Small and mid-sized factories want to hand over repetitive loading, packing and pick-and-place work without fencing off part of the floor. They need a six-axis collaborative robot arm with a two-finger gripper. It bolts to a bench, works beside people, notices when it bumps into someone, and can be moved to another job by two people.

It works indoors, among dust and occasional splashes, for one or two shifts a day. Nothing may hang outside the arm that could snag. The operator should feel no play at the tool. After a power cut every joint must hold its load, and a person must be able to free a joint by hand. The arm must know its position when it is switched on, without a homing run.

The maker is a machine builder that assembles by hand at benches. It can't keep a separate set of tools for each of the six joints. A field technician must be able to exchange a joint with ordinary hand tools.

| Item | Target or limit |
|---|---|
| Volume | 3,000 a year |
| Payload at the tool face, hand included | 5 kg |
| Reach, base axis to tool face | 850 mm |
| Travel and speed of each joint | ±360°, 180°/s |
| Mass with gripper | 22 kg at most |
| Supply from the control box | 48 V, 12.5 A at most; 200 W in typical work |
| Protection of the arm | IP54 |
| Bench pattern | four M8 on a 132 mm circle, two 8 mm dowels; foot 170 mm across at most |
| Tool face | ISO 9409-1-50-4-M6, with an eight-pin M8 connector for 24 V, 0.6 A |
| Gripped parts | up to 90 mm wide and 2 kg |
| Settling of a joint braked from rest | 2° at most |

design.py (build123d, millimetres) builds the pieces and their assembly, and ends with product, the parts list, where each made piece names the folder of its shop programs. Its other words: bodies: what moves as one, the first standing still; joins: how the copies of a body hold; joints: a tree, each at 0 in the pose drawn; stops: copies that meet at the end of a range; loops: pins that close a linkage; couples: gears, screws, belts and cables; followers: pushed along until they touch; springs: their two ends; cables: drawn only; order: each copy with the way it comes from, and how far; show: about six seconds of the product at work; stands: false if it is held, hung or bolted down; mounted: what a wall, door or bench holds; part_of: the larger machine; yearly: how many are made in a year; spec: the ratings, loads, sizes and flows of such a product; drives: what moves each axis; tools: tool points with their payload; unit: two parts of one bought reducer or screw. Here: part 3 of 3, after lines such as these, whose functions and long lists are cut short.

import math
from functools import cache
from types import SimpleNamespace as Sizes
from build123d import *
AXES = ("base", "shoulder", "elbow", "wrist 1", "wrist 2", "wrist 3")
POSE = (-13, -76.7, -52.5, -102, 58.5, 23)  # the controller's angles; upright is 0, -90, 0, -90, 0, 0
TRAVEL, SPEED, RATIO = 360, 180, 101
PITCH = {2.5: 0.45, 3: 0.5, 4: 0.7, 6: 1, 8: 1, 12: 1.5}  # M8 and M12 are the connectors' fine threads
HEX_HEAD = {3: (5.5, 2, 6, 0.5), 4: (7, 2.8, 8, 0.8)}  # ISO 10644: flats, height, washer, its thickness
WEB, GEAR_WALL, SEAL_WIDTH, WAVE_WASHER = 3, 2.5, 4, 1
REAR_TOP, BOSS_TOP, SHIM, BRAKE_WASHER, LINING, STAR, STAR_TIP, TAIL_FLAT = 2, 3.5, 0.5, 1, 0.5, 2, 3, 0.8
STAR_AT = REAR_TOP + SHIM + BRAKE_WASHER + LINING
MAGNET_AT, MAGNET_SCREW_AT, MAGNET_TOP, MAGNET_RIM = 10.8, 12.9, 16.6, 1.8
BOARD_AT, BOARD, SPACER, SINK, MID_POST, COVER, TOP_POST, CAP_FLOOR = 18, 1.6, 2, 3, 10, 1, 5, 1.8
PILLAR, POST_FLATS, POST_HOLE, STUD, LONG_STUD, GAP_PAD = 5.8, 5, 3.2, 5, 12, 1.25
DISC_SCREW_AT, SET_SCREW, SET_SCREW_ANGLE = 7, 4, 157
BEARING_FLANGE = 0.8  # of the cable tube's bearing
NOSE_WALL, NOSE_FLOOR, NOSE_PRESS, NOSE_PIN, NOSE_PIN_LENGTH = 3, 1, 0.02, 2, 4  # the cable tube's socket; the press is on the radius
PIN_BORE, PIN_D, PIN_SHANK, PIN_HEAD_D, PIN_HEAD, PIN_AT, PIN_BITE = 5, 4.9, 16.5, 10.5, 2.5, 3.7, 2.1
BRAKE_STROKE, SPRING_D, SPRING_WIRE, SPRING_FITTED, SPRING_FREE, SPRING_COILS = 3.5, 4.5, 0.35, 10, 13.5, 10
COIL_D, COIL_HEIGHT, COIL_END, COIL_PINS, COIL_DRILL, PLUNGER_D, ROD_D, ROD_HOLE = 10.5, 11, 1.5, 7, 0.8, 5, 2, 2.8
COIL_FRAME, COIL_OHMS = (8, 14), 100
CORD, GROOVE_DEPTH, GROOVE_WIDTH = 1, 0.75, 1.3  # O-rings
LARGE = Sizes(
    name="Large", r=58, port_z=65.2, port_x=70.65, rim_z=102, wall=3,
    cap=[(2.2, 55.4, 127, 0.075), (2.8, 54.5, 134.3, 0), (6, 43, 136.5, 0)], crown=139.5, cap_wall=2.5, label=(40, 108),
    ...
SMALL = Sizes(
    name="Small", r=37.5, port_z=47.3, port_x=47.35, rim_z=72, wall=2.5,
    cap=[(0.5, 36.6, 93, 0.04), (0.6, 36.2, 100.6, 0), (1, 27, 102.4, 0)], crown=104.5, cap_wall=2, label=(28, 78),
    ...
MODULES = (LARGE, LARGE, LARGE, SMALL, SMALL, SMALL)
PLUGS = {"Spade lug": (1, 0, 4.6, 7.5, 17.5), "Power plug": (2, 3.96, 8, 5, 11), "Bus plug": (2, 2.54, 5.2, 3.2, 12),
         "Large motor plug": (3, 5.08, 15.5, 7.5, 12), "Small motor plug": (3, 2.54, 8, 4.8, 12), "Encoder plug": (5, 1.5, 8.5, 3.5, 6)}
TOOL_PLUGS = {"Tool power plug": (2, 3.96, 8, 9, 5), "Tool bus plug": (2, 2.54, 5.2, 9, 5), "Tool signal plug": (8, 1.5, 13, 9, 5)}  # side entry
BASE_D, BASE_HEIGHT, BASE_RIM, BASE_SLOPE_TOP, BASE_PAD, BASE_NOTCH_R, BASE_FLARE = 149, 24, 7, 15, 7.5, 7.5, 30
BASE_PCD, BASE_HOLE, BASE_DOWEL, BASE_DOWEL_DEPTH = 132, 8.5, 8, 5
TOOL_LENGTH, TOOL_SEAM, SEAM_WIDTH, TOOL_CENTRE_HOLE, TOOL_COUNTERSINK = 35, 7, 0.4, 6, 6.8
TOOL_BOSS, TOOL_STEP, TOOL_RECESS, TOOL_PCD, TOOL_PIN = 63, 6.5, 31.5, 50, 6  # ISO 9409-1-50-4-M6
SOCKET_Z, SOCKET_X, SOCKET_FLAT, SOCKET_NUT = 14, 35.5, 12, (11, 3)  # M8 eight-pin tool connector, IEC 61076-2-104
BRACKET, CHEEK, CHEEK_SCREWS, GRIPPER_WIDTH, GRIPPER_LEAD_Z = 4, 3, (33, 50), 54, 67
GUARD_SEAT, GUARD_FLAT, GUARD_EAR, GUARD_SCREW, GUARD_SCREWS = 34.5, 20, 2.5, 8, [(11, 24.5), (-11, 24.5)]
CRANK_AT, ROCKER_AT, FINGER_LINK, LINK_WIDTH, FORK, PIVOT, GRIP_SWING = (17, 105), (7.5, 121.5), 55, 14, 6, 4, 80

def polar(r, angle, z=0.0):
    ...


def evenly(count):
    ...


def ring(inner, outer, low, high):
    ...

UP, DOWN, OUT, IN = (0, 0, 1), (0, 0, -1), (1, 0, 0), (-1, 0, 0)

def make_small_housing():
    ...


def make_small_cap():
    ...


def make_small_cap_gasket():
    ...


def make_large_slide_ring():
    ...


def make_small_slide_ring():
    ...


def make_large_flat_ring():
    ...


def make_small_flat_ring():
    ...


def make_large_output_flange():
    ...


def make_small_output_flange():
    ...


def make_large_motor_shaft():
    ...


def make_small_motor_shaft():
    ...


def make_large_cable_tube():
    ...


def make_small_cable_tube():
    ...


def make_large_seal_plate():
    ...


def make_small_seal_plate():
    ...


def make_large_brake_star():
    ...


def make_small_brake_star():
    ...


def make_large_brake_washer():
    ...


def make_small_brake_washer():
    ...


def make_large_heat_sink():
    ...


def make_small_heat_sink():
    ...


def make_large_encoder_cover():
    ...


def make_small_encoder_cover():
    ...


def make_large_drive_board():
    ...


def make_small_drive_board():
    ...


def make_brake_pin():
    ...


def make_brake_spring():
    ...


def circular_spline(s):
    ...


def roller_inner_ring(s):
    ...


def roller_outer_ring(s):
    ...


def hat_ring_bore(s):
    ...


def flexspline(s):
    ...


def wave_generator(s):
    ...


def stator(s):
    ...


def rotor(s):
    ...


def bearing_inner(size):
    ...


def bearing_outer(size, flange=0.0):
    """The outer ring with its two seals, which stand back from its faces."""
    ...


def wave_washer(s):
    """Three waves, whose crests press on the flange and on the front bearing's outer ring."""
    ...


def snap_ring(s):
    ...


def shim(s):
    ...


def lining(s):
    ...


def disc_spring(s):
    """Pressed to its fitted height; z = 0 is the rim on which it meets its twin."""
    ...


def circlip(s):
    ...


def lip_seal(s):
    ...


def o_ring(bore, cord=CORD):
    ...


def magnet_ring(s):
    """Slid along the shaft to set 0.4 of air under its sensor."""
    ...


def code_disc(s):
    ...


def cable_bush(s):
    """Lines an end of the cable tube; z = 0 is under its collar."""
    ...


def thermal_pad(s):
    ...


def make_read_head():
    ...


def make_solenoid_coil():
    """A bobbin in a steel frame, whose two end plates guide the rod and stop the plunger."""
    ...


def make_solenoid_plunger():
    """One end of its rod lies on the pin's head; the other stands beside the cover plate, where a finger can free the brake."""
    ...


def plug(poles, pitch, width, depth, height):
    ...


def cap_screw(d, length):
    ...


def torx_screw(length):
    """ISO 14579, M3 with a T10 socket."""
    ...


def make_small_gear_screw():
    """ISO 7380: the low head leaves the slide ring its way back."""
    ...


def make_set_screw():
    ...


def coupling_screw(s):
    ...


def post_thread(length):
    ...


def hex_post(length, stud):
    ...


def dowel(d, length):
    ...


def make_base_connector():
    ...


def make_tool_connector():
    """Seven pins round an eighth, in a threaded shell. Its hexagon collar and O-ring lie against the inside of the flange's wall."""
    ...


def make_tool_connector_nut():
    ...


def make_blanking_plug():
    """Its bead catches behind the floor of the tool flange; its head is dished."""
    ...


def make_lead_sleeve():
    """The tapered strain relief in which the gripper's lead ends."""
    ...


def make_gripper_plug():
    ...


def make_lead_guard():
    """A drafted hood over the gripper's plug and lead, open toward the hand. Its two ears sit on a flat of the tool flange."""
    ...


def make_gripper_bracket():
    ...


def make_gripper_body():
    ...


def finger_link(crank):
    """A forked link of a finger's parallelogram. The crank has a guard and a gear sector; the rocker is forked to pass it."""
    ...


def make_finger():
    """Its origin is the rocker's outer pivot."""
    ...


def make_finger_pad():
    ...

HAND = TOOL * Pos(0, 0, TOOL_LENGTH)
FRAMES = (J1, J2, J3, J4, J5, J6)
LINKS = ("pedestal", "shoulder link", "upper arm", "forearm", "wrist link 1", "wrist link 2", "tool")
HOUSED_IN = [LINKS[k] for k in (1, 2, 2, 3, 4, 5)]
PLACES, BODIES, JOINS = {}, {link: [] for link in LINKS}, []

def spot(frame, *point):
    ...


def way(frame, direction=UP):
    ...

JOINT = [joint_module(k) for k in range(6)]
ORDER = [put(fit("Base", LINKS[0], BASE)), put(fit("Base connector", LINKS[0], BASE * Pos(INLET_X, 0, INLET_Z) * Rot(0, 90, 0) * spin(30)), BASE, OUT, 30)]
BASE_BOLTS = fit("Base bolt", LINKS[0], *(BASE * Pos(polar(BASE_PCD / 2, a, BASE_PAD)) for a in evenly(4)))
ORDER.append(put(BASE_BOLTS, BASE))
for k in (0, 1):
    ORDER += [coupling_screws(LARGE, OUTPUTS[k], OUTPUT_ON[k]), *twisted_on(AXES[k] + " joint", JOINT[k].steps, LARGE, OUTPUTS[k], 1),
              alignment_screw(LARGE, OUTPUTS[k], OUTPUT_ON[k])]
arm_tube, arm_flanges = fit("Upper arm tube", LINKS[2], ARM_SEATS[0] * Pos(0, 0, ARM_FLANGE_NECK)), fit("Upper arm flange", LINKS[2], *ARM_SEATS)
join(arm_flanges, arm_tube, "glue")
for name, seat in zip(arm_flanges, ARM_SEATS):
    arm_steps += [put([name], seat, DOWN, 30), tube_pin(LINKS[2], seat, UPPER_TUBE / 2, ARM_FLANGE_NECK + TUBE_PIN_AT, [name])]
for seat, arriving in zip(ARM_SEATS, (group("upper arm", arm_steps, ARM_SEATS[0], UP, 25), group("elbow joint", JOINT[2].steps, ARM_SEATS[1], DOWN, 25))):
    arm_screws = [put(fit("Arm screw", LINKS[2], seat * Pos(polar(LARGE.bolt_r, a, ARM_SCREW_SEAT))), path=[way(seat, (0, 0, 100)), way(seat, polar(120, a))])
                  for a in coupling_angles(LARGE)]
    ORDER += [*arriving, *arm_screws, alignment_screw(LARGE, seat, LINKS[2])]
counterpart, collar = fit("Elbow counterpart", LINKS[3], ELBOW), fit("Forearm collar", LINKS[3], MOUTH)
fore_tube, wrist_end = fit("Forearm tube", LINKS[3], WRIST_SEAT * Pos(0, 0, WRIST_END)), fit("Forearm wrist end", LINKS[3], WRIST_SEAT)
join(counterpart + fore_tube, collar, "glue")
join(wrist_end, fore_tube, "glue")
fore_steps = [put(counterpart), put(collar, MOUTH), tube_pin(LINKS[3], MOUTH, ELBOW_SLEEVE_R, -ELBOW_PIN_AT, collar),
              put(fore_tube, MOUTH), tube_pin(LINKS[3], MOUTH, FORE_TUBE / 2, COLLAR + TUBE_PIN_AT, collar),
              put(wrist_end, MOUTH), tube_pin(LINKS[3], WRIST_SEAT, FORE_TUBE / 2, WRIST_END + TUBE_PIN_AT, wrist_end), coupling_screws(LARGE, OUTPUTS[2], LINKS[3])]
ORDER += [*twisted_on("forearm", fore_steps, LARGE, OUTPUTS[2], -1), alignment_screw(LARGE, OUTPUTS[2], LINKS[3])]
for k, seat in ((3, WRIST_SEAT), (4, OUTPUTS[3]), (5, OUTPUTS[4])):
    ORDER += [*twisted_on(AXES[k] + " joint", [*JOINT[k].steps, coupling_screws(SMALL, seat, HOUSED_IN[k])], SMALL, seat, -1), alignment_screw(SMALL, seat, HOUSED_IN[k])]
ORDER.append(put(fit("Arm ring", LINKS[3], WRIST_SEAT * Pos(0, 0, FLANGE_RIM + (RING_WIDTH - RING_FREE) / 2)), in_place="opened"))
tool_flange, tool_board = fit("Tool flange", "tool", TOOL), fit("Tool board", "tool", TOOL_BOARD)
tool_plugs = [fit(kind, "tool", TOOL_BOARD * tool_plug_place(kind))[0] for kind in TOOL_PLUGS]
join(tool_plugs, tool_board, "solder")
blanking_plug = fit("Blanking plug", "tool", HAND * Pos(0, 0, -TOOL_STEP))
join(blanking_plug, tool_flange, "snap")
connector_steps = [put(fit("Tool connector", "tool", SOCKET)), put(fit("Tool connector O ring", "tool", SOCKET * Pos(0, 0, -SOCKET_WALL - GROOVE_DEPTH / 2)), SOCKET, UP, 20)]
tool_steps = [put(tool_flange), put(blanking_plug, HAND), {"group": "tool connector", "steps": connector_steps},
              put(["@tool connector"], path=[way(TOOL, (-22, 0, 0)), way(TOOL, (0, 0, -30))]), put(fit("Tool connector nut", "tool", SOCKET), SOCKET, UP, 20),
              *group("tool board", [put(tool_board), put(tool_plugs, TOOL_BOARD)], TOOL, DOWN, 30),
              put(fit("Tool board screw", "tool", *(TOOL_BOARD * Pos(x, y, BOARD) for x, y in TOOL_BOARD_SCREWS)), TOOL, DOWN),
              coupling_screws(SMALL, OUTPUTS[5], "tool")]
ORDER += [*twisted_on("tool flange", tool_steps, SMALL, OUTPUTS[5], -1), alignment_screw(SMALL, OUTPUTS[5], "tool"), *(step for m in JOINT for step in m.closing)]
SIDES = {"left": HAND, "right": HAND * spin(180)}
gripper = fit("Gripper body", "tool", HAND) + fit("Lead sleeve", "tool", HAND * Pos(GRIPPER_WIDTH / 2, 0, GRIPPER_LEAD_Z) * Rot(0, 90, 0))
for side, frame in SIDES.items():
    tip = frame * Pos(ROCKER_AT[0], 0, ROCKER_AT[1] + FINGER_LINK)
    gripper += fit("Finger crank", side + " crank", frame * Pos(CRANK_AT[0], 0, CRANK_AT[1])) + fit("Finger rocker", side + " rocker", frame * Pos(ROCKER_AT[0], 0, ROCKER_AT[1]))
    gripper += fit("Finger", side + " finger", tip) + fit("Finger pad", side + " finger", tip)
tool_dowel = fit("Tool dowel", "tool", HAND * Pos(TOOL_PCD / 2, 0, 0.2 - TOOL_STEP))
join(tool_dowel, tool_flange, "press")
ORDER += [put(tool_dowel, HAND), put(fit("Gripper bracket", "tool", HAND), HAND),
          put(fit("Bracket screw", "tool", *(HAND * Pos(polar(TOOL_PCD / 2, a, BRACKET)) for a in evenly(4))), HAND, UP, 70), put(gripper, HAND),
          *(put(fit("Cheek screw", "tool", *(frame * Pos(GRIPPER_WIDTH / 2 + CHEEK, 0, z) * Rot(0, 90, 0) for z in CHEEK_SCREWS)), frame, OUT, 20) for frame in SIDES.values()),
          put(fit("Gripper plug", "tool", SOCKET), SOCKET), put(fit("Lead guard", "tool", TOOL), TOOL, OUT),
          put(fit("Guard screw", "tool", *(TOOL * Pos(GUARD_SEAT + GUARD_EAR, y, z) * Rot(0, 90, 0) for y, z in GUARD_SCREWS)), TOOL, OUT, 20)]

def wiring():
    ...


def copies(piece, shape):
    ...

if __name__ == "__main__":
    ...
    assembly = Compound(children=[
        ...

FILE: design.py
        *copies("Large slide ring", make_large_slide_ring()),  # Large slide ring
        *copies("Large flat ring", make_large_flat_ring()),  # Large flat ring
        *copies("Large output flange", make_large_output_flange()),  # Large output flange
        *copies("Large motor shaft", make_large_motor_shaft()),  # Large motor shaft
        *copies("Large cable tube", make_large_cable_tube()),  # Large cable tube
        *copies("Large seal plate", make_large_seal_plate()),  # Large seal plate
        *copies("Large brake star", make_large_brake_star()),  # Large brake star
        *copies("Large heat sink", make_large_heat_sink()),  # Large heat sink
        *copies("Large encoder cover", make_large_encoder_cover()),  # Large encoder cover
        *copies("Large drive board", make_large_drive_board()),  # Large drive board
        *copies("Large stator", stator(LARGE)),  # Large stator
        *copies("Large rotor", rotor(LARGE)),  # Large rotor
        *copies("Large wave generator", wave_generator(LARGE)),  # Large wave generator
        *copies("Large flexspline", flexspline(LARGE)),  # Large flexspline
        *copies("Large circular spline", circular_spline(LARGE)),  # Large circular spline
        *copies("Large wave washer", wave_washer(LARGE)),  # Large wave washer
        *copies("Large lip seal", lip_seal(LARGE)),  # Large lip seal
        *copies("Large magnet ring", magnet_ring(LARGE)),  # Large magnet ring
        *copies("Large code disc", code_disc(LARGE)),  # Large code disc
        *copies("Large tube bearing inner", bearing_inner(LARGE.steady)),  # Large tube bearing inner
        *copies("Large tube bearing outer", bearing_outer(LARGE.steady, BEARING_FLANGE)),  # Large tube bearing outer
        *copies("Large cable bush", cable_bush(LARGE)),  # Large cable bush
        *copies("Large thermal pad", thermal_pad(LARGE)),  # Large thermal pad
        *copies("Large coupling screw", coupling_screw(LARGE)),  # Large coupling screw
        *copies("Large crossed roller inner", roller_inner_ring(LARGE)),  # Large crossed roller inner
        *copies("Large crossed roller outer", roller_outer_ring(LARGE)),  # Large crossed roller outer
        *copies("Large front bearing inner", bearing_inner(LARGE.front)),  # Large front bearing inner
        *copies("Large front bearing outer", bearing_outer(LARGE.front)),  # Large front bearing outer
        *copies("Large rear bearing inner", bearing_inner(LARGE.rear)),  # Large rear bearing inner
        *copies("Large rear bearing outer", bearing_outer(LARGE.rear)),  # Large rear bearing outer
        *copies("Large flange O ring", o_ring(2 * LARGE.pitch_r + 1)),  # Large flange O ring
        *copies("Large bearing O ring", o_ring(LARGE.front[2])),  # Large bearing O ring
        *copies("Large hat O ring", o_ring(hat_ring_bore(LARGE))),  # Large hat O ring
        *copies("Large snap ring", snap_ring(LARGE)),  # Large snap ring
        *copies("Large shim", shim(LARGE)),  # Large shim
        *copies("Large friction lining", lining(LARGE)),  # Large friction lining
        *copies("Large disc spring", disc_spring(LARGE)),  # Large disc spring
        *copies("Large brake washer", make_large_brake_washer()),  # Large brake washer
        *copies("Large circlip", circlip(LARGE)),  # Large circlip
        *copies("Large read head", make_read_head()),  # Large read head
        *copies("Large gear screw", cap_screw(LARGE.screw, LARGE.gear_bolt)),  # Large gear screw
        *copies("Large spline screw", cap_screw(LARGE.screw, LARGE.spline_bolt)),  # Large spline screw
        *copies("Small housing", make_small_housing()),  # Small housing
        *copies("Small cap", make_small_cap()),  # Small cap
        *copies("Small cap gasket", make_small_cap_gasket()),  # Small cap gasket
        *copies("Small slide ring", make_small_slide_ring()),  # Small slide ring
        *copies("Small flat ring", make_small_flat_ring()),  # Small flat ring
        *copies("Small output flange", make_small_output_flange()),  # Small output flange
        *copies("Small motor shaft", make_small_motor_shaft()),  # Small motor shaft
        *copies("Small cable tube", make_small_cable_tube()),  # Small cable tube
        *copies("Small seal plate", make_small_seal_plate()),  # Small seal plate
        *copies("Small brake star", make_small_brake_star()),  # Small brake star
        *copies("Small heat sink", make_small_heat_sink()),  # Small heat sink
        *copies("Small encoder cover", make_small_encoder_cover()),  # Small encoder cover
        *copies("Small drive board", make_small_drive_board()),  # Small drive board
        *copies("Small stator", stator(SMALL)),  # Small stator
        *copies("Small rotor", rotor(SMALL)),  # Small rotor
        *copies("Small wave generator", wave_generator(SMALL)),  # Small wave generator
        *copies("Small flexspline", flexspline(SMALL)),  # Small flexspline
        *copies("Small circular spline", circular_spline(SMALL)),  # Small circular spline
        *copies("Small wave washer", wave_washer(SMALL)),  # Small wave washer
        *copies("Small lip seal", lip_seal(SMALL)),  # Small lip seal
        *copies("Small magnet ring", magnet_ring(SMALL)),  # Small magnet ring
        *copies("Small code disc", code_disc(SMALL)),  # Small code disc
        *copies("Small tube bearing inner", bearing_inner(SMALL.steady)),  # Small tube bearing inner
        *copies("Small tube bearing outer", bearing_outer(SMALL.steady, BEARING_FLANGE)),  # Small tube bearing outer
        *copies("Small cable bush", cable_bush(SMALL)),  # Small cable bush
        *copies("Small thermal pad", thermal_pad(SMALL)),  # Small thermal pad
        *copies("Small coupling screw", coupling_screw(SMALL)),  # Small coupling screw
        *copies("Small crossed roller inner", roller_inner_ring(SMALL)),  # Small crossed roller inner
        *copies("Small crossed roller outer", roller_outer_ring(SMALL)),  # Small crossed roller outer
        *copies("Small front bearing inner", bearing_inner(SMALL.front)),  # Small front bearing inner
        *copies("Small front bearing outer", bearing_outer(SMALL.front)),  # Small front bearing outer
        *copies("Small rear bearing inner", bearing_inner(SMALL.rear)),  # Small rear bearing inner
        *copies("Small rear bearing outer", bearing_outer(SMALL.rear)),  # Small rear bearing outer
        *copies("Small flange O ring", o_ring(2 * SMALL.pitch_r + 1)),  # Small flange O ring
        *copies("Small bearing O ring", o_ring(SMALL.front[2])),  # Small bearing O ring
        *copies("Small hat O ring", o_ring(hat_ring_bore(SMALL))),  # Small hat O ring
        *copies("Small snap ring", snap_ring(SMALL)),  # Small snap ring
        *copies("Small shim", shim(SMALL)),  # Small shim
        *copies("Small friction lining", lining(SMALL)),  # Small friction lining
        *copies("Small disc spring", disc_spring(SMALL)),  # Small disc spring
        *copies("Small brake washer", make_small_brake_washer()),  # Small brake washer
        *copies("Small circlip", circlip(SMALL)),  # Small circlip
        *copies("Small read head", make_read_head()),  # Small read head
        *copies("Small gear screw", make_small_gear_screw()),  # Small gear screw
        *copies("Small spline screw", cap_screw(SMALL.screw, SMALL.spline_bolt)),  # Small spline screw
        *copies("Brake pin", make_brake_pin()),  # Brake pin
        *copies("Brake spring", make_brake_spring()),  # Brake spring
        *copies("Solenoid coil", make_solenoid_coil()),  # Solenoid coil
        *copies("Solenoid plunger", make_solenoid_plunger()),  # Solenoid plunger
        *copies("Set screw", make_set_screw()),  # Set screw
        *copies("Base connector", make_base_connector()),  # Base connector
        *copies("Tool connector", make_tool_connector()),  # Tool connector
        *copies("Tool connector nut", make_tool_connector_nut()),  # Tool connector nut
        *copies("Tool connector O ring", o_ring(8)),  # Tool connector O ring
        *copies("Blanking plug", make_blanking_plug()),  # Blanking plug
        *copies("Gripper plug", make_gripper_plug()),  # Gripper plug
        *copies("Gripper bracket", make_gripper_bracket()),  # Gripper bracket
        *copies("Gripper body", make_gripper_body()),  # Gripper body
        *copies("Lead sleeve", make_lead_sleeve()),  # Lead sleeve
        *copies("Lead guard", make_lead_guard()),  # Lead guard
        *copies("Guard screw", torx_screw(GUARD_SCREW)),  # Guard screw
        *copies("Finger", make_finger()),  # Finger
        *copies("Finger pad", make_finger_pad()),  # Finger pad
        *copies("Finger crank", finger_link(crank=True)),  # Finger crank
        *copies("Finger rocker", finger_link(crank=False)),  # Finger rocker
        *copies("Spade lug", plug(*PLUGS["Spade lug"])),  # Spade lug
        *copies("Power plug", plug(*PLUGS["Power plug"])),  # Power plug
        *copies("Bus plug", plug(*PLUGS["Bus plug"])),  # Bus plug
        *copies("Large motor plug", plug(*PLUGS["Large motor plug"])),  # Large motor plug
        *copies("Small motor plug", plug(*PLUGS["Small motor plug"])),  # Small motor plug
        *copies("Encoder plug", plug(*PLUGS["Encoder plug"])),  # Encoder plug
        *copies("Tool power plug", plug(*TOOL_PLUGS["Tool power plug"])),  # Tool power plug
        *copies("Tool bus plug", plug(*TOOL_PLUGS["Tool bus plug"])),  # Tool bus plug
        *copies("Tool signal plug", plug(*TOOL_PLUGS["Tool signal plug"])),  # Tool signal plug
        *copies("Cover post", hex_post(MID_POST, LONG_STUD)),  # Cover post
        *copies("Cap post", hex_post(TOP_POST, STUD)),  # Cap post
        *copies("Spacer", ring(POST_HOLE / 2, 3, 0, SPACER)),  # Spacer
        *copies("Tube pin", dowel(3, 6)),  # Tube pin
        *copies("Cable tube pin", dowel(NOSE_PIN, NOSE_PIN_LENGTH)),  # Cable tube pin
        *copies("Tool dowel", dowel(TOOL_PIN, 10)),  # Tool dowel
        *copies("Encoder screw", cap_screw(2.5, 12)),  # Encoder screw
        *copies("Cap screw", torx_screw(5)),  # Cap screw
        *copies("Alignment screw", torx_screw(6)),  # Alignment screw
        *copies("Arm screw", cap_screw(4, 16)),  # Arm screw
        *copies("Tool board screw", cap_screw(2.5, 6)),  # Tool board screw
        *copies("Bracket screw", cap_screw(6, 12)),  # Bracket screw
        *copies("Cheek screw", cap_screw(4, 10)),  # Cheek screw
        *copies("Base bolt", cap_screw(8, BASE_PAD)),  # Base bolt
    ])


# ================================================================ product
def made(name, material, finish, **more):
    return {name: {"folder": name.lower().replace(" ", "_"), "material": material, "finish": finish, **more}}


def bought(name, what, finish, material, grams, **more):
    return {name: {"bought": what, "finish": finish, "material": material, "grams": grams, **more}}


def thread(male, d, start, end):
    return {"male": male, "d": d, "pitch": PITCH[d], "from": list(start), "to": list(end)}

def post_piece(name, length, stud):
    threads = [thread(True, 3, (0, 0, 0), (0, 0, -stud)), thread(False, 3, (0, 0, length), (0, 0, length - post_thread(length)))]
    return bought(name, f"hex standoff M3 x {length}, male-female, stud {stud}", "nickel", "brass", round(0.15 * length + 0.3, 1), threads=threads)


def torx_piece(name, length):
    return bought(name, f"hexalobular socket cap screw ISO 14579 M3 x {length}, A2", "stainless steel", "stainless steel 304", 0.7, threads=[thread(True, 3, (0, 0, 0), (0, 0, -length))])


ALUMINIUM, BRIGHT, GREY, BLUE = "aluminium 6061-T6", "aluminium", "#74838b paint", "#9dd3e8 plastic"


def module_pieces(s, gear_size, motor, grams):
    n = s.name
    gear = f"strain wave reducer SHF-{gear_size}-100-2SH, hollow, with crossed roller output bearing"
    encoder = f"absolute optical encoder kit 5 V, 17 bit, serial output, disc {2 * s.disc_r}, bore {s.tube[0]}"
    ring_threads = [thread(False, s.screw, polar(s.spline_bolt_r, a, s.spline_top), polar(s.spline_bolt_r, a, s.spline_top + 2.5 * s.screw)) for a in evenly(s.spline_bolts)]

    def bearing(place, kind, size):
        number, bore, outside, width = size
        what, half = f"{kind.format(number)}, bore {bore}, outside {outside}, {width} wide", round(0.002 * (outside ** 2 - bore ** 2) * width, 1)
        return bought(f"{n} {place} bearing inner", what, "steel", "steel", half) | bought(f"{n} {place} bearing outer", what, "steel", "steel", half)

    def hub_thread(bore, z):
        return [thread(False, 3, (bore / 2 + SET_SCREW, 0, z), (bore / 2, 0, z))]

    return {
        **made(f"{n} housing", "aluminium A380", GREY), **made(f"{n} cap", "PP", BLUE), **made(f"{n} cap gasket", "foam", "black rubber"),  # closed-cell rubber
        **made(f"{n} output flange", ALUMINIUM, BRIGHT), **made(f"{n} slide ring", "PTFE", "light grey plastic"), **made(f"{n} flat ring", "rubber NBR", "black rubber"),
        **made(f"{n} motor shaft", "alloy steel 42CrMo4", "steel"), **made(f"{n} cable tube", ALUMINIUM, BRIGHT), **made(f"{n} seal plate", ALUMINIUM, BRIGHT),
        **made(f"{n} brake star", "alloy steel 42CrMo4", "blackened steel"), **made(f"{n} heat sink", "aluminium 5052-H32", BRIGHT),
        **made(f"{n} encoder cover", "aluminium 5052-H32", BRIGHT), **made(f"{n} drive board", "FR4", "green plastic"),
        **bought(f"{n} stator", motor, "copper", "steel", grams[0]), **bought(f"{n} rotor", motor, "blackened steel", "steel", grams[1]),
        **bought(f"{n} wave generator", gear, "steel", "steel", grams[2]), **bought(f"{n} flexspline", gear, "steel", "steel", grams[3]),
        **bought(f"{n} circular spline", gear, "steel", "steel", grams[4]), **bought(f"{n} crossed roller inner", gear, "steel", "steel", grams[5], threads=ring_threads),
        **bought(f"{n} crossed roller outer", gear, "steel", "steel", grams[6]),
        **bearing("front", "sealed ball bearing {}-2RS C3", s.front), **bearing("rear", "sealed ball bearing {}-2RS C3", s.rear), **bearing("tube", "flanged ball bearing F{}ZZ", s.steady),
        **bought(f"{n} wave washer", f"bearing preload wave washer for a {s.front[2]} mm bore, {s.wave.free} high when free, {s.wave.newtons} N as fitted", "steel", "spring steel",
                 round(0.022 * s.front[2], 1), flexible=True),
        **bought(f"{n} snap ring", f"snap ring SB {s.rear[2]}, a circlip without lugs for a bore", "blackened steel", "spring steel", round(0.06 * s.rear[2], 1), flexible=True),
        **bought(f"{n} lip seal", f"shaft lip seal {s.seal[0]} x {s.seal[1]} x {SEAL_WIDTH} NBR", "black rubber", "rubber NBR", 2),
        f"{n} flange O ring": {"bought": f"ORING {2 * s.pitch_r + 1}x{CORD}"}, f"{n} bearing O ring": {"bought": f"ORING {s.front[2]}x{CORD}"},
        f"{n} hat O ring": {"bought": f"ORING {hat_ring_bore(s)}x{CORD}"},
        **bought(f"{n} shim", f"shim ring DIN 988, bore {s.tail_d}, outside {s.shim_d}, {SHIM} thick", "steel", "steel", round(0.04 * s.shim_d, 1)),
        **bought(f"{n} friction lining", f"resin-bonded friction washer, bore {s.tail_d}, outside {s.clutch_d}, {LINING} thick", "#5a4632 plastic", "bakelite", round(0.01 * s.clutch_d, 1)),
        **bought(f"{n} disc spring", f"disc spring, bore {s.tail_d}, outside {s.clutch_d}, {s.disc_spring.strip} thick, {s.disc_spring.free} high when free, {s.disc_spring.newtons} N as fitted",
                 "blackened steel", "spring steel", round(0.003 * s.clutch_d ** 2 * s.disc_spring.strip, 1), flexible=True),
        **made(f"{n} brake washer", "stainless steel 304", "stainless steel"),
        **bought(f"{n} circlip", f"circlip DIN 471 {s.tail_d} x {s.circlip[1]}", "blackened steel", "spring steel", round(0.06 * s.tail_d, 1), flexible=True),
        **bought(f"{n} magnet ring", f"two-track nonius magnet ring on a hub, bore {s.tail_d}, outside {s.magnet_d}", "dark grey plastic", "aluminium", grams[7], threads=hub_thread(s.tail_d, MAGNET_SCREW_AT)),
        **bought(f"{n} code disc", encoder, "black plastic", "aluminium", grams[8], threads=hub_thread(s.tube[0], DISC_SCREW_AT)),
        **bought(f"{n} read head", encoder, "#5b463e plastic", "PBT-GF30", 4),
        **bought(f"{n} cable bush", f"rubber cable bush for a {s.tube[1]} mm bore", "black rubber", "rubber NBR", 0.2),
        **bought(f"{n} thermal pad", f"self-adhesive thermal gap pad {s.pad[1]} x {s.pad[2]} x {GAP_PAD}", "grey rubber", "silicone", 1),
        f"{n} gear screw": {"bought": f"{s.gear_head} M{s.screw}x{s.gear_bolt}"}, f"{n} spline screw": {"bought": f"ISO4762 M{s.screw}x{s.spline_bolt}"},
        **bought(f"{n} coupling screw", f"hexagon screw with captive washer M{s.screw} x {s.bolt}, A2", "stainless steel", "stainless steel 304", round(0.04 * s.screw ** 3, 1),
                 threads=[thread(True, s.screw, (0, 0, 0), (0, 0, HEX_HEAD[s.screw][3] - s.bolt))])}


def hinge(name, on, moves, frame, axis=UP, **more):
    return {"name": name, "type": "hinge", "on": on, "moves": moves, "at": spot(frame), "axis": way(frame, axis), **more}


def brake_place(k, z=0.0):
    return FRAMES[k] * Pos(polar(*MODULES[k].brake, MODULES[k].deck + z))


def pivot(frame, at, along=0):
    return frame * Pos(at[0], 0, at[1] + along)


def to_pose(*angles):
    return {axis: round(angle - drawn, 1) for axis, angle, drawn in zip(AXES, angles, POSE)}


GRIPPER = "OnRobot RG2 two-finger gripper 24 V 0.6 A, motor with lead screw"
SOLENOID = f"box-frame push solenoid 48 V pulsed, 0.6 W holding, {COIL_OHMS} ohm, class F, stroke {BRAKE_STROKE}, starts with 2 N at 0.48 A, holds 2.5 N at 55 mA, with solder pins"
PLUG_KINDS = {"Spade lug": ("4.8 mm spade tab with insulated receptacle, 16 A", "blue"), "Power plug": ("keyed header with plug, 2 poles, 3.96 mm, 13 A", "white"),
              "Bus plug": ("keyed header with plug, 2 poles, 2.54 mm, 3 A", "#4f9a35"), "Large motor plug": ("keyed header with plug, 3 poles, 5.08 mm, 20 A", "#e6dcc0"),
              "Small motor plug": ("keyed header with plug, 3 poles, 2.54 mm, 4 A", "#e6dcc0"), "Encoder plug": ("keyed header with plug, 5 poles, 1.5 mm, 1 A", "white"),
              "Tool power plug": ("side-entry keyed header with plug, 2 poles, 3.96 mm, 13 A", "white"), "Tool bus plug": ("side-entry keyed header with plug, 2 poles, 2.54 mm, 3 A", "#4f9a35"),
              "Tool signal plug": ("side-entry keyed header with plug, 8 poles, 1.5 mm, 1 A", "white")}
ACROSS, STAINLESS = (0, 1, 0), {"finish": "stainless steel", "material": "stainless steel 304"}

product = {
    "name": "Six-axis collaborative robot arm UR5 with two-finger gripper",
    "yearly": 3000,
    "pieces": {
        **{k: v for name in ("Base", "Upper arm tube", "Upper arm flange", "Forearm tube", "Forearm collar", "Forearm wrist end", "Tool flange")
           for k, v in made(name, ALUMINIUM, BRIGHT).items()},
        **made("Elbow counterpart", "aluminium A380", GREY), **made("Arm ring", "rubber NBR", "black rubber"), **made("Tool board", "FR4", "green plastic"),
        **made("Lead guard", "PP", BLUE),
        **made("Brake pin", "case-hardening steel 16MnCr5", "blackened steel"), **made("Brake spring", "stainless steel 304", "stainless steel"),
        **module_pieces(LARGE, 25, "frameless servo motor 85 x 36, 48 V 500 W, 1.6 N m, 16 A peak", (840, 240, 170, 135, 175, 375, 440, 8, 8)),
        **module_pieces(SMALL, 14, "frameless servo motor 50 x 18, 48 V 85 W, 0.27 N m, 3.5 A peak", (125, 34, 35, 40, 44, 120, 135, 5, 4)),
        **bought("Solenoid coil", SOLENOID, "zinc steel", "steel", 7),
        **bought("Solenoid plunger", SOLENOID, "steel", "steel", 1.3),
        **{k: v for name, (what, colour) in PLUG_KINDS.items() for k, v in bought(name, what, colour + " plastic", "PA6", 1).items()},
        **post_piece("Cover post", MID_POST, LONG_STUD), **post_piece("Cap post", TOP_POST, STUD),
        **bought("Spacer", f"spacer sleeve 6 x {POST_HOLE} x {SPACER}", "nickel", "brass", 0.3),
        "Set screw": {"bought": f"ISO4026 M3x{SET_SCREW}"}, "Encoder screw": {"bought": "ISO4762 M2.5x12"}, **torx_piece("Cap screw", 5),
        **torx_piece("Alignment screw", 6), **torx_piece("Guard screw", GUARD_SCREW), "Arm screw": {"bought": "ISO4762 M4x16", **STAINLESS}, "Tool board screw": {"bought": "ISO4762 M2.5x6"},
        "Bracket screw": {"bought": "ISO4762 M6x12"}, "Cheek screw": {"bought": "ISO4762 M4x10", **STAINLESS},
        **bought("Base bolt", "M8 mounting bolt of the table, socket head", "zinc steel", "steel", 13, hosted=True, threads=[thread(True, 8, (0, 0, 0), (0, 0, -BASE_PAD)) | {"pitch": 1.25}]),
        "Tool dowel": {"bought": "ISO2338 6x10"}, **bought("Tube pin", "grooved pin ISO 8740 3 x 6", "stainless steel", "stainless steel 304", 0.3),
        **bought("Base connector", "robot cable connector, 48 V 16 A supply and bus, M12 x 1.5 panel thread", "nickel", "brass", 15, threads=[thread(True, 12, (0, 0, 0), (0, 0, -10))]),
        **bought("Tool connector", "M8 rear-mounting panel connector, 8 poles, 30 V 1.5 A, with an 80 mm lead", "nickel", "brass", 5, threads=[thread(True, 8, (0, 0, -2), (0, 0, 8))]),
        **bought("Tool connector nut", "slotted ring nut M8 x 1 for a panel connector", "nickel", "brass", 1, threads=[thread(False, 8, (0, 0, 0), (0, 0, SOCKET_NUT[1]))]),
        "Tool connector O ring": {"bought": f"ORING 8x{CORD}"},
        **bought("Cable tube pin", f"coiled spring pin ISO 8750 {NOSE_PIN} x {NOSE_PIN_LENGTH}", "stainless steel", "stainless spring steel 301", 0.1),
        **bought("Blanking plug", f"push-in blanking plug for a {TOOL_CENTRE_HOLE} mm hole", "white plastic", "silicone", 0.4),
        **bought("Gripper plug", "M8 cable plug, 8 poles, 30 V 1.5 A", "#4a7a4a plastic", "PA6", 4, threads=[thread(False, 8, (0, 0, 3.5), (0, 0, 8))]),
        **bought("Gripper bracket", "OnRobot RG2 mounting bracket, ISO 9409-1-50-4-M6", BRIGHT, "aluminium", 65),
        **bought("Gripper body", GRIPPER, "#c3cac6 paint", "aluminium", 570,
                 threads=[thread(False, 4, (side * GRIPPER_WIDTH / 2, 0, z), (side * (GRIPPER_WIDTH / 2 - 9), 0, z)) for side in (1, -1) for z in CHEEK_SCREWS]),
        **bought("Finger crank", GRIPPER, BRIGHT, "aluminium", 35), **bought("Finger rocker", GRIPPER, BRIGHT, "aluminium", 15),
        **bought("Finger", GRIPPER, BRIGHT, "aluminium", 12), **bought("Finger pad", GRIPPER, "black rubber", "rubber EPDM", 5),
        **bought("Lead sleeve", GRIPPER, "black rubber", "rubber EPDM", 1)},
    "bodies": BODIES,
    "joins": JOINS,
    # The ranges are the controller's, with no hard stops; the elbow folds the wrist against the base joint before 180 degrees.
    "joints": [
        *(hinge(axis, LINKS[k], LINKS[k + 1], FRAMES[k] * Pos(0, 0, (MODULES[k].race_z + MODULES[k].hat_z) / 2), UP if k < 3 else DOWN,
                range=[-TRAVEL - POSE[k], TRAVEL - POSE[k]], after={axis + " brake": BRAKE_STROKE}) for k, axis in enumerate(AXES)),
        *(hinge(axis + " rotor", HOUSED_IN[k], axis + " rotor", FRAMES[k] * Pos(0, 0, MODULES[k].deck)) for k, axis in enumerate(AXES)),
        *(hinge(axis + " clutch", axis + " rotor", axis + " clutch", FRAMES[k] * Pos(0, 0, MODULES[k].deck + STAR_AT + STAR / 2),
                after={axis + " brake": BRAKE_STROKE}, holds_by=[JOINT[k].washers[1], JOINT[k].linings[1]]) for k, axis in enumerate(AXES)),
        *(hinge(axis + part, HOUSED_IN[k], axis + part, brake_place(k, z), DOWN, range=[0, BRAKE_STROKE]) | {"type": "slide"}
          for k, axis in enumerate(AXES) for part, z in ((" brake", BOARD_AT - COIL_HEIGHT / 2), (" brake pin", 0))),
        hinge("grip", "tool", "left crank", pivot(HAND, CRANK_AT), ACROSS, range=[0, GRIP_SWING]),
        hinge("right crank", "tool", "right crank", pivot(SIDES["right"], CRANK_AT), ACROSS),
        *(hinge(side + " rocker", "tool", side + " rocker", pivot(frame, ROCKER_AT), ACROSS) for side, frame in SIDES.items()),
        *(hinge(side + " finger", side + " crank", side + " finger", pivot(frame, CRANK_AT, FINGER_LINK), ACROSS) for side, frame in SIDES.items())],
    "loops": [{"between": [side + " rocker", side + " finger"], "at": spot(pivot(frame, ROCKER_AT, FINGER_LINK)), "axis": way(frame, ACROSS)} for side, frame in SIDES.items()],
    "couples": [*({"follows": axis + " rotor", "drive": axis, "ratio": RATIO if axis == "elbow" else -RATIO, "unit": True,
                   "between": m.cam + (m.flexspline if axis in AXES[:2] else m.spline)} for axis, m in zip(AXES, JOINT)),
                # The cranks' toothed sectors mesh inside the bought gripper
                {"follows": "right crank", "drive": "grip", "ratio": 1, "between": ["Finger crank-2", "Finger crank-1"], "unit": True}],
    "stops": [{"joint": axis + " brake", "at": at, "between": m.plunger + m.coil} for axis, m in zip(AXES, JOINT) for at in (0, BRAKE_STROKE)],
    "followers": [{"joint": axis + " brake pin", "between": m.pin + m.plunger, "toward": -1} for axis, m in zip(AXES, JOINT)],
    "springs": [{"copy": JOINT[k].spring[0], "from": [HOUSED_IN[k], spot(brake_place(k, PIN_AT - PIN_SHANK - SPRING_FITTED))],
                 "to": [axis + " brake pin", spot(brake_place(k, PIN_AT - PIN_SHANK))]} for k, axis in enumerate(AXES)],
    # Rated torque is the gear's limit for average torque (the motors would give 120 and 20 N m at 75% efficiency).
    # Peak is the controller's limit, within the gears' repeated peaks of 157 and 28 N m.
    "drives": [*({"joint": axis, "by": m.stator + m.rotor, "rated": s.rated, "peak": s.peak, "speed": SPEED, "brake": True} for axis, s, m in zip(AXES, MODULES, JOINT)),
               {"joint": "grip", "by": ["Gripper body-1", "Finger crank-1"], "rated": 4, "peak": 4.4, "speed": 80}],
    # The payload is rated at the tool flange and includes the hand, which itself lifts 2 kg.
    "tools": [{"on": "Tool flange-1", "at": spot(HAND), "payload_kg": 5}],
    # 48 V, 12.5 A: from the control box to the base connector, then board to board on the red and black wires (1.5 mm2 as far as
    #   the elbow, 1 mm2 beyond). Every wire, plug and board of the chain bears the whole 12.5 A; the controller plans all axes
    #   together within these 600 W. Fuse F1 guards the own circuit of each wrist board (5 A) and of the tool board (1 A).
    #   The rail is extra-low voltage; its fuse, the braking resistor and the mains earth are in the control box.
    #   The wrist leads are threaded with their contacts crimped on, which then click into the plug housings.
    # Stop, category 1: at the pendant's button the drives ramp to rest and set the brakes. After 0.5 s a safety timer drops the control
    #   box's contactor in any case, which cuts this rail and lays the braking resistor across it. In a power cut the turning motors feed
    #   the rail, so the resistor slows them while the pins stay clear. Under 24 V (about 1,800 rpm) a divider shuts each board's converter
    #   U6 off, so the gate drivers of bridge and brake die whatever the software does, and the springs set all six brakes.
    #   Suppressor D10 on every board clamps what the motors feed back.
    # 12 V, 0.6 A: a step-down converter on each drive board, for its gate drivers.
    # 5 V and 3.3 V, 0.1 A: regulators on each drive board, for encoders, controller and bus transceiver.
    # 24 V, 1 A: a step-down converter on the tool board; 0.6 A go through J3 and the M8 connector to the gripper, 0.07 A to outputs and logic.
    # Bus: RS-485 on the white and black pair, from the base connector through J3 and J4 of every drive board to the tool board.
    #   An SM712 suppressor array (D11, D12) guards the pair at the bus plugs of every board.
    # Motors: bridge Q1 to Q6, plug J5, three phase leads (16 A peak large, 3.5 A small), bedded in silicone on the deck under the star.
    # Brakes: driver U13 and switch Q7, from 48 V; the solenoid is soldered to the board. The motor takes the load off the pin, the solenoid
    #   gets the full rail for 40 ms (0.48 A), and is then held by pulses with a mean of 8 V. In a 45 C joint its coil so stays under 90 C,
    #   where it starts with 1.2 N against 0.7 N of spring and weight, and holds with 2.5 N against 1.35 N. The watchdog ends a pulse that sticks.
    # Motor encoders: absolute sensor U8 under the board, facing the magnet ring. Output encoders: absolute read head, flat cable, plug J6.
    #   So commutation and joint angle are known at power-on; the control box keeps the count of whole turns.
    "cables": wiring(),
    "order": ORDER,
    "show": [{"move": {axis + " brake": BRAKE_STROKE for axis in AXES}, "seconds": 0.2},
             {"move": to_pose(-60, -100, -85, -85, 90, -40) | {"grip": 70}, "seconds": 1.3},
             {"move": to_pose(-60, -104, -102, -64, 90, -40), "seconds": 0.6},
             {"move": {"grip": 20}, "seconds": 0.7},
             {"move": to_pose(0, -85, -80, -105, 75, 30), "seconds": 0.8},
             {"move": to_pose(60, -115, -86, -69, 90, 100), "seconds": 0.8},
             {"move": {"grip": 70}, "seconds": 0.7},
             {"move": to_pose(*POSE) | {"grip": 0}, "seconds": 1.3}],
    "stands": False,
    "mounted": ["Base-1"],
    "part_of": "robot cell",  # table, control box and pendant
    # 18.4 kg of arm and 0.78 kg of gripper
    "spec": {"grams": 19210, "volts": 48, "watts": 200, "ip": 54, "mates": [["Base-1", f"PCD {BASE_PCD}"], ["Tool flange-1", f"PCD {TOOL_PCD}"]]},
}
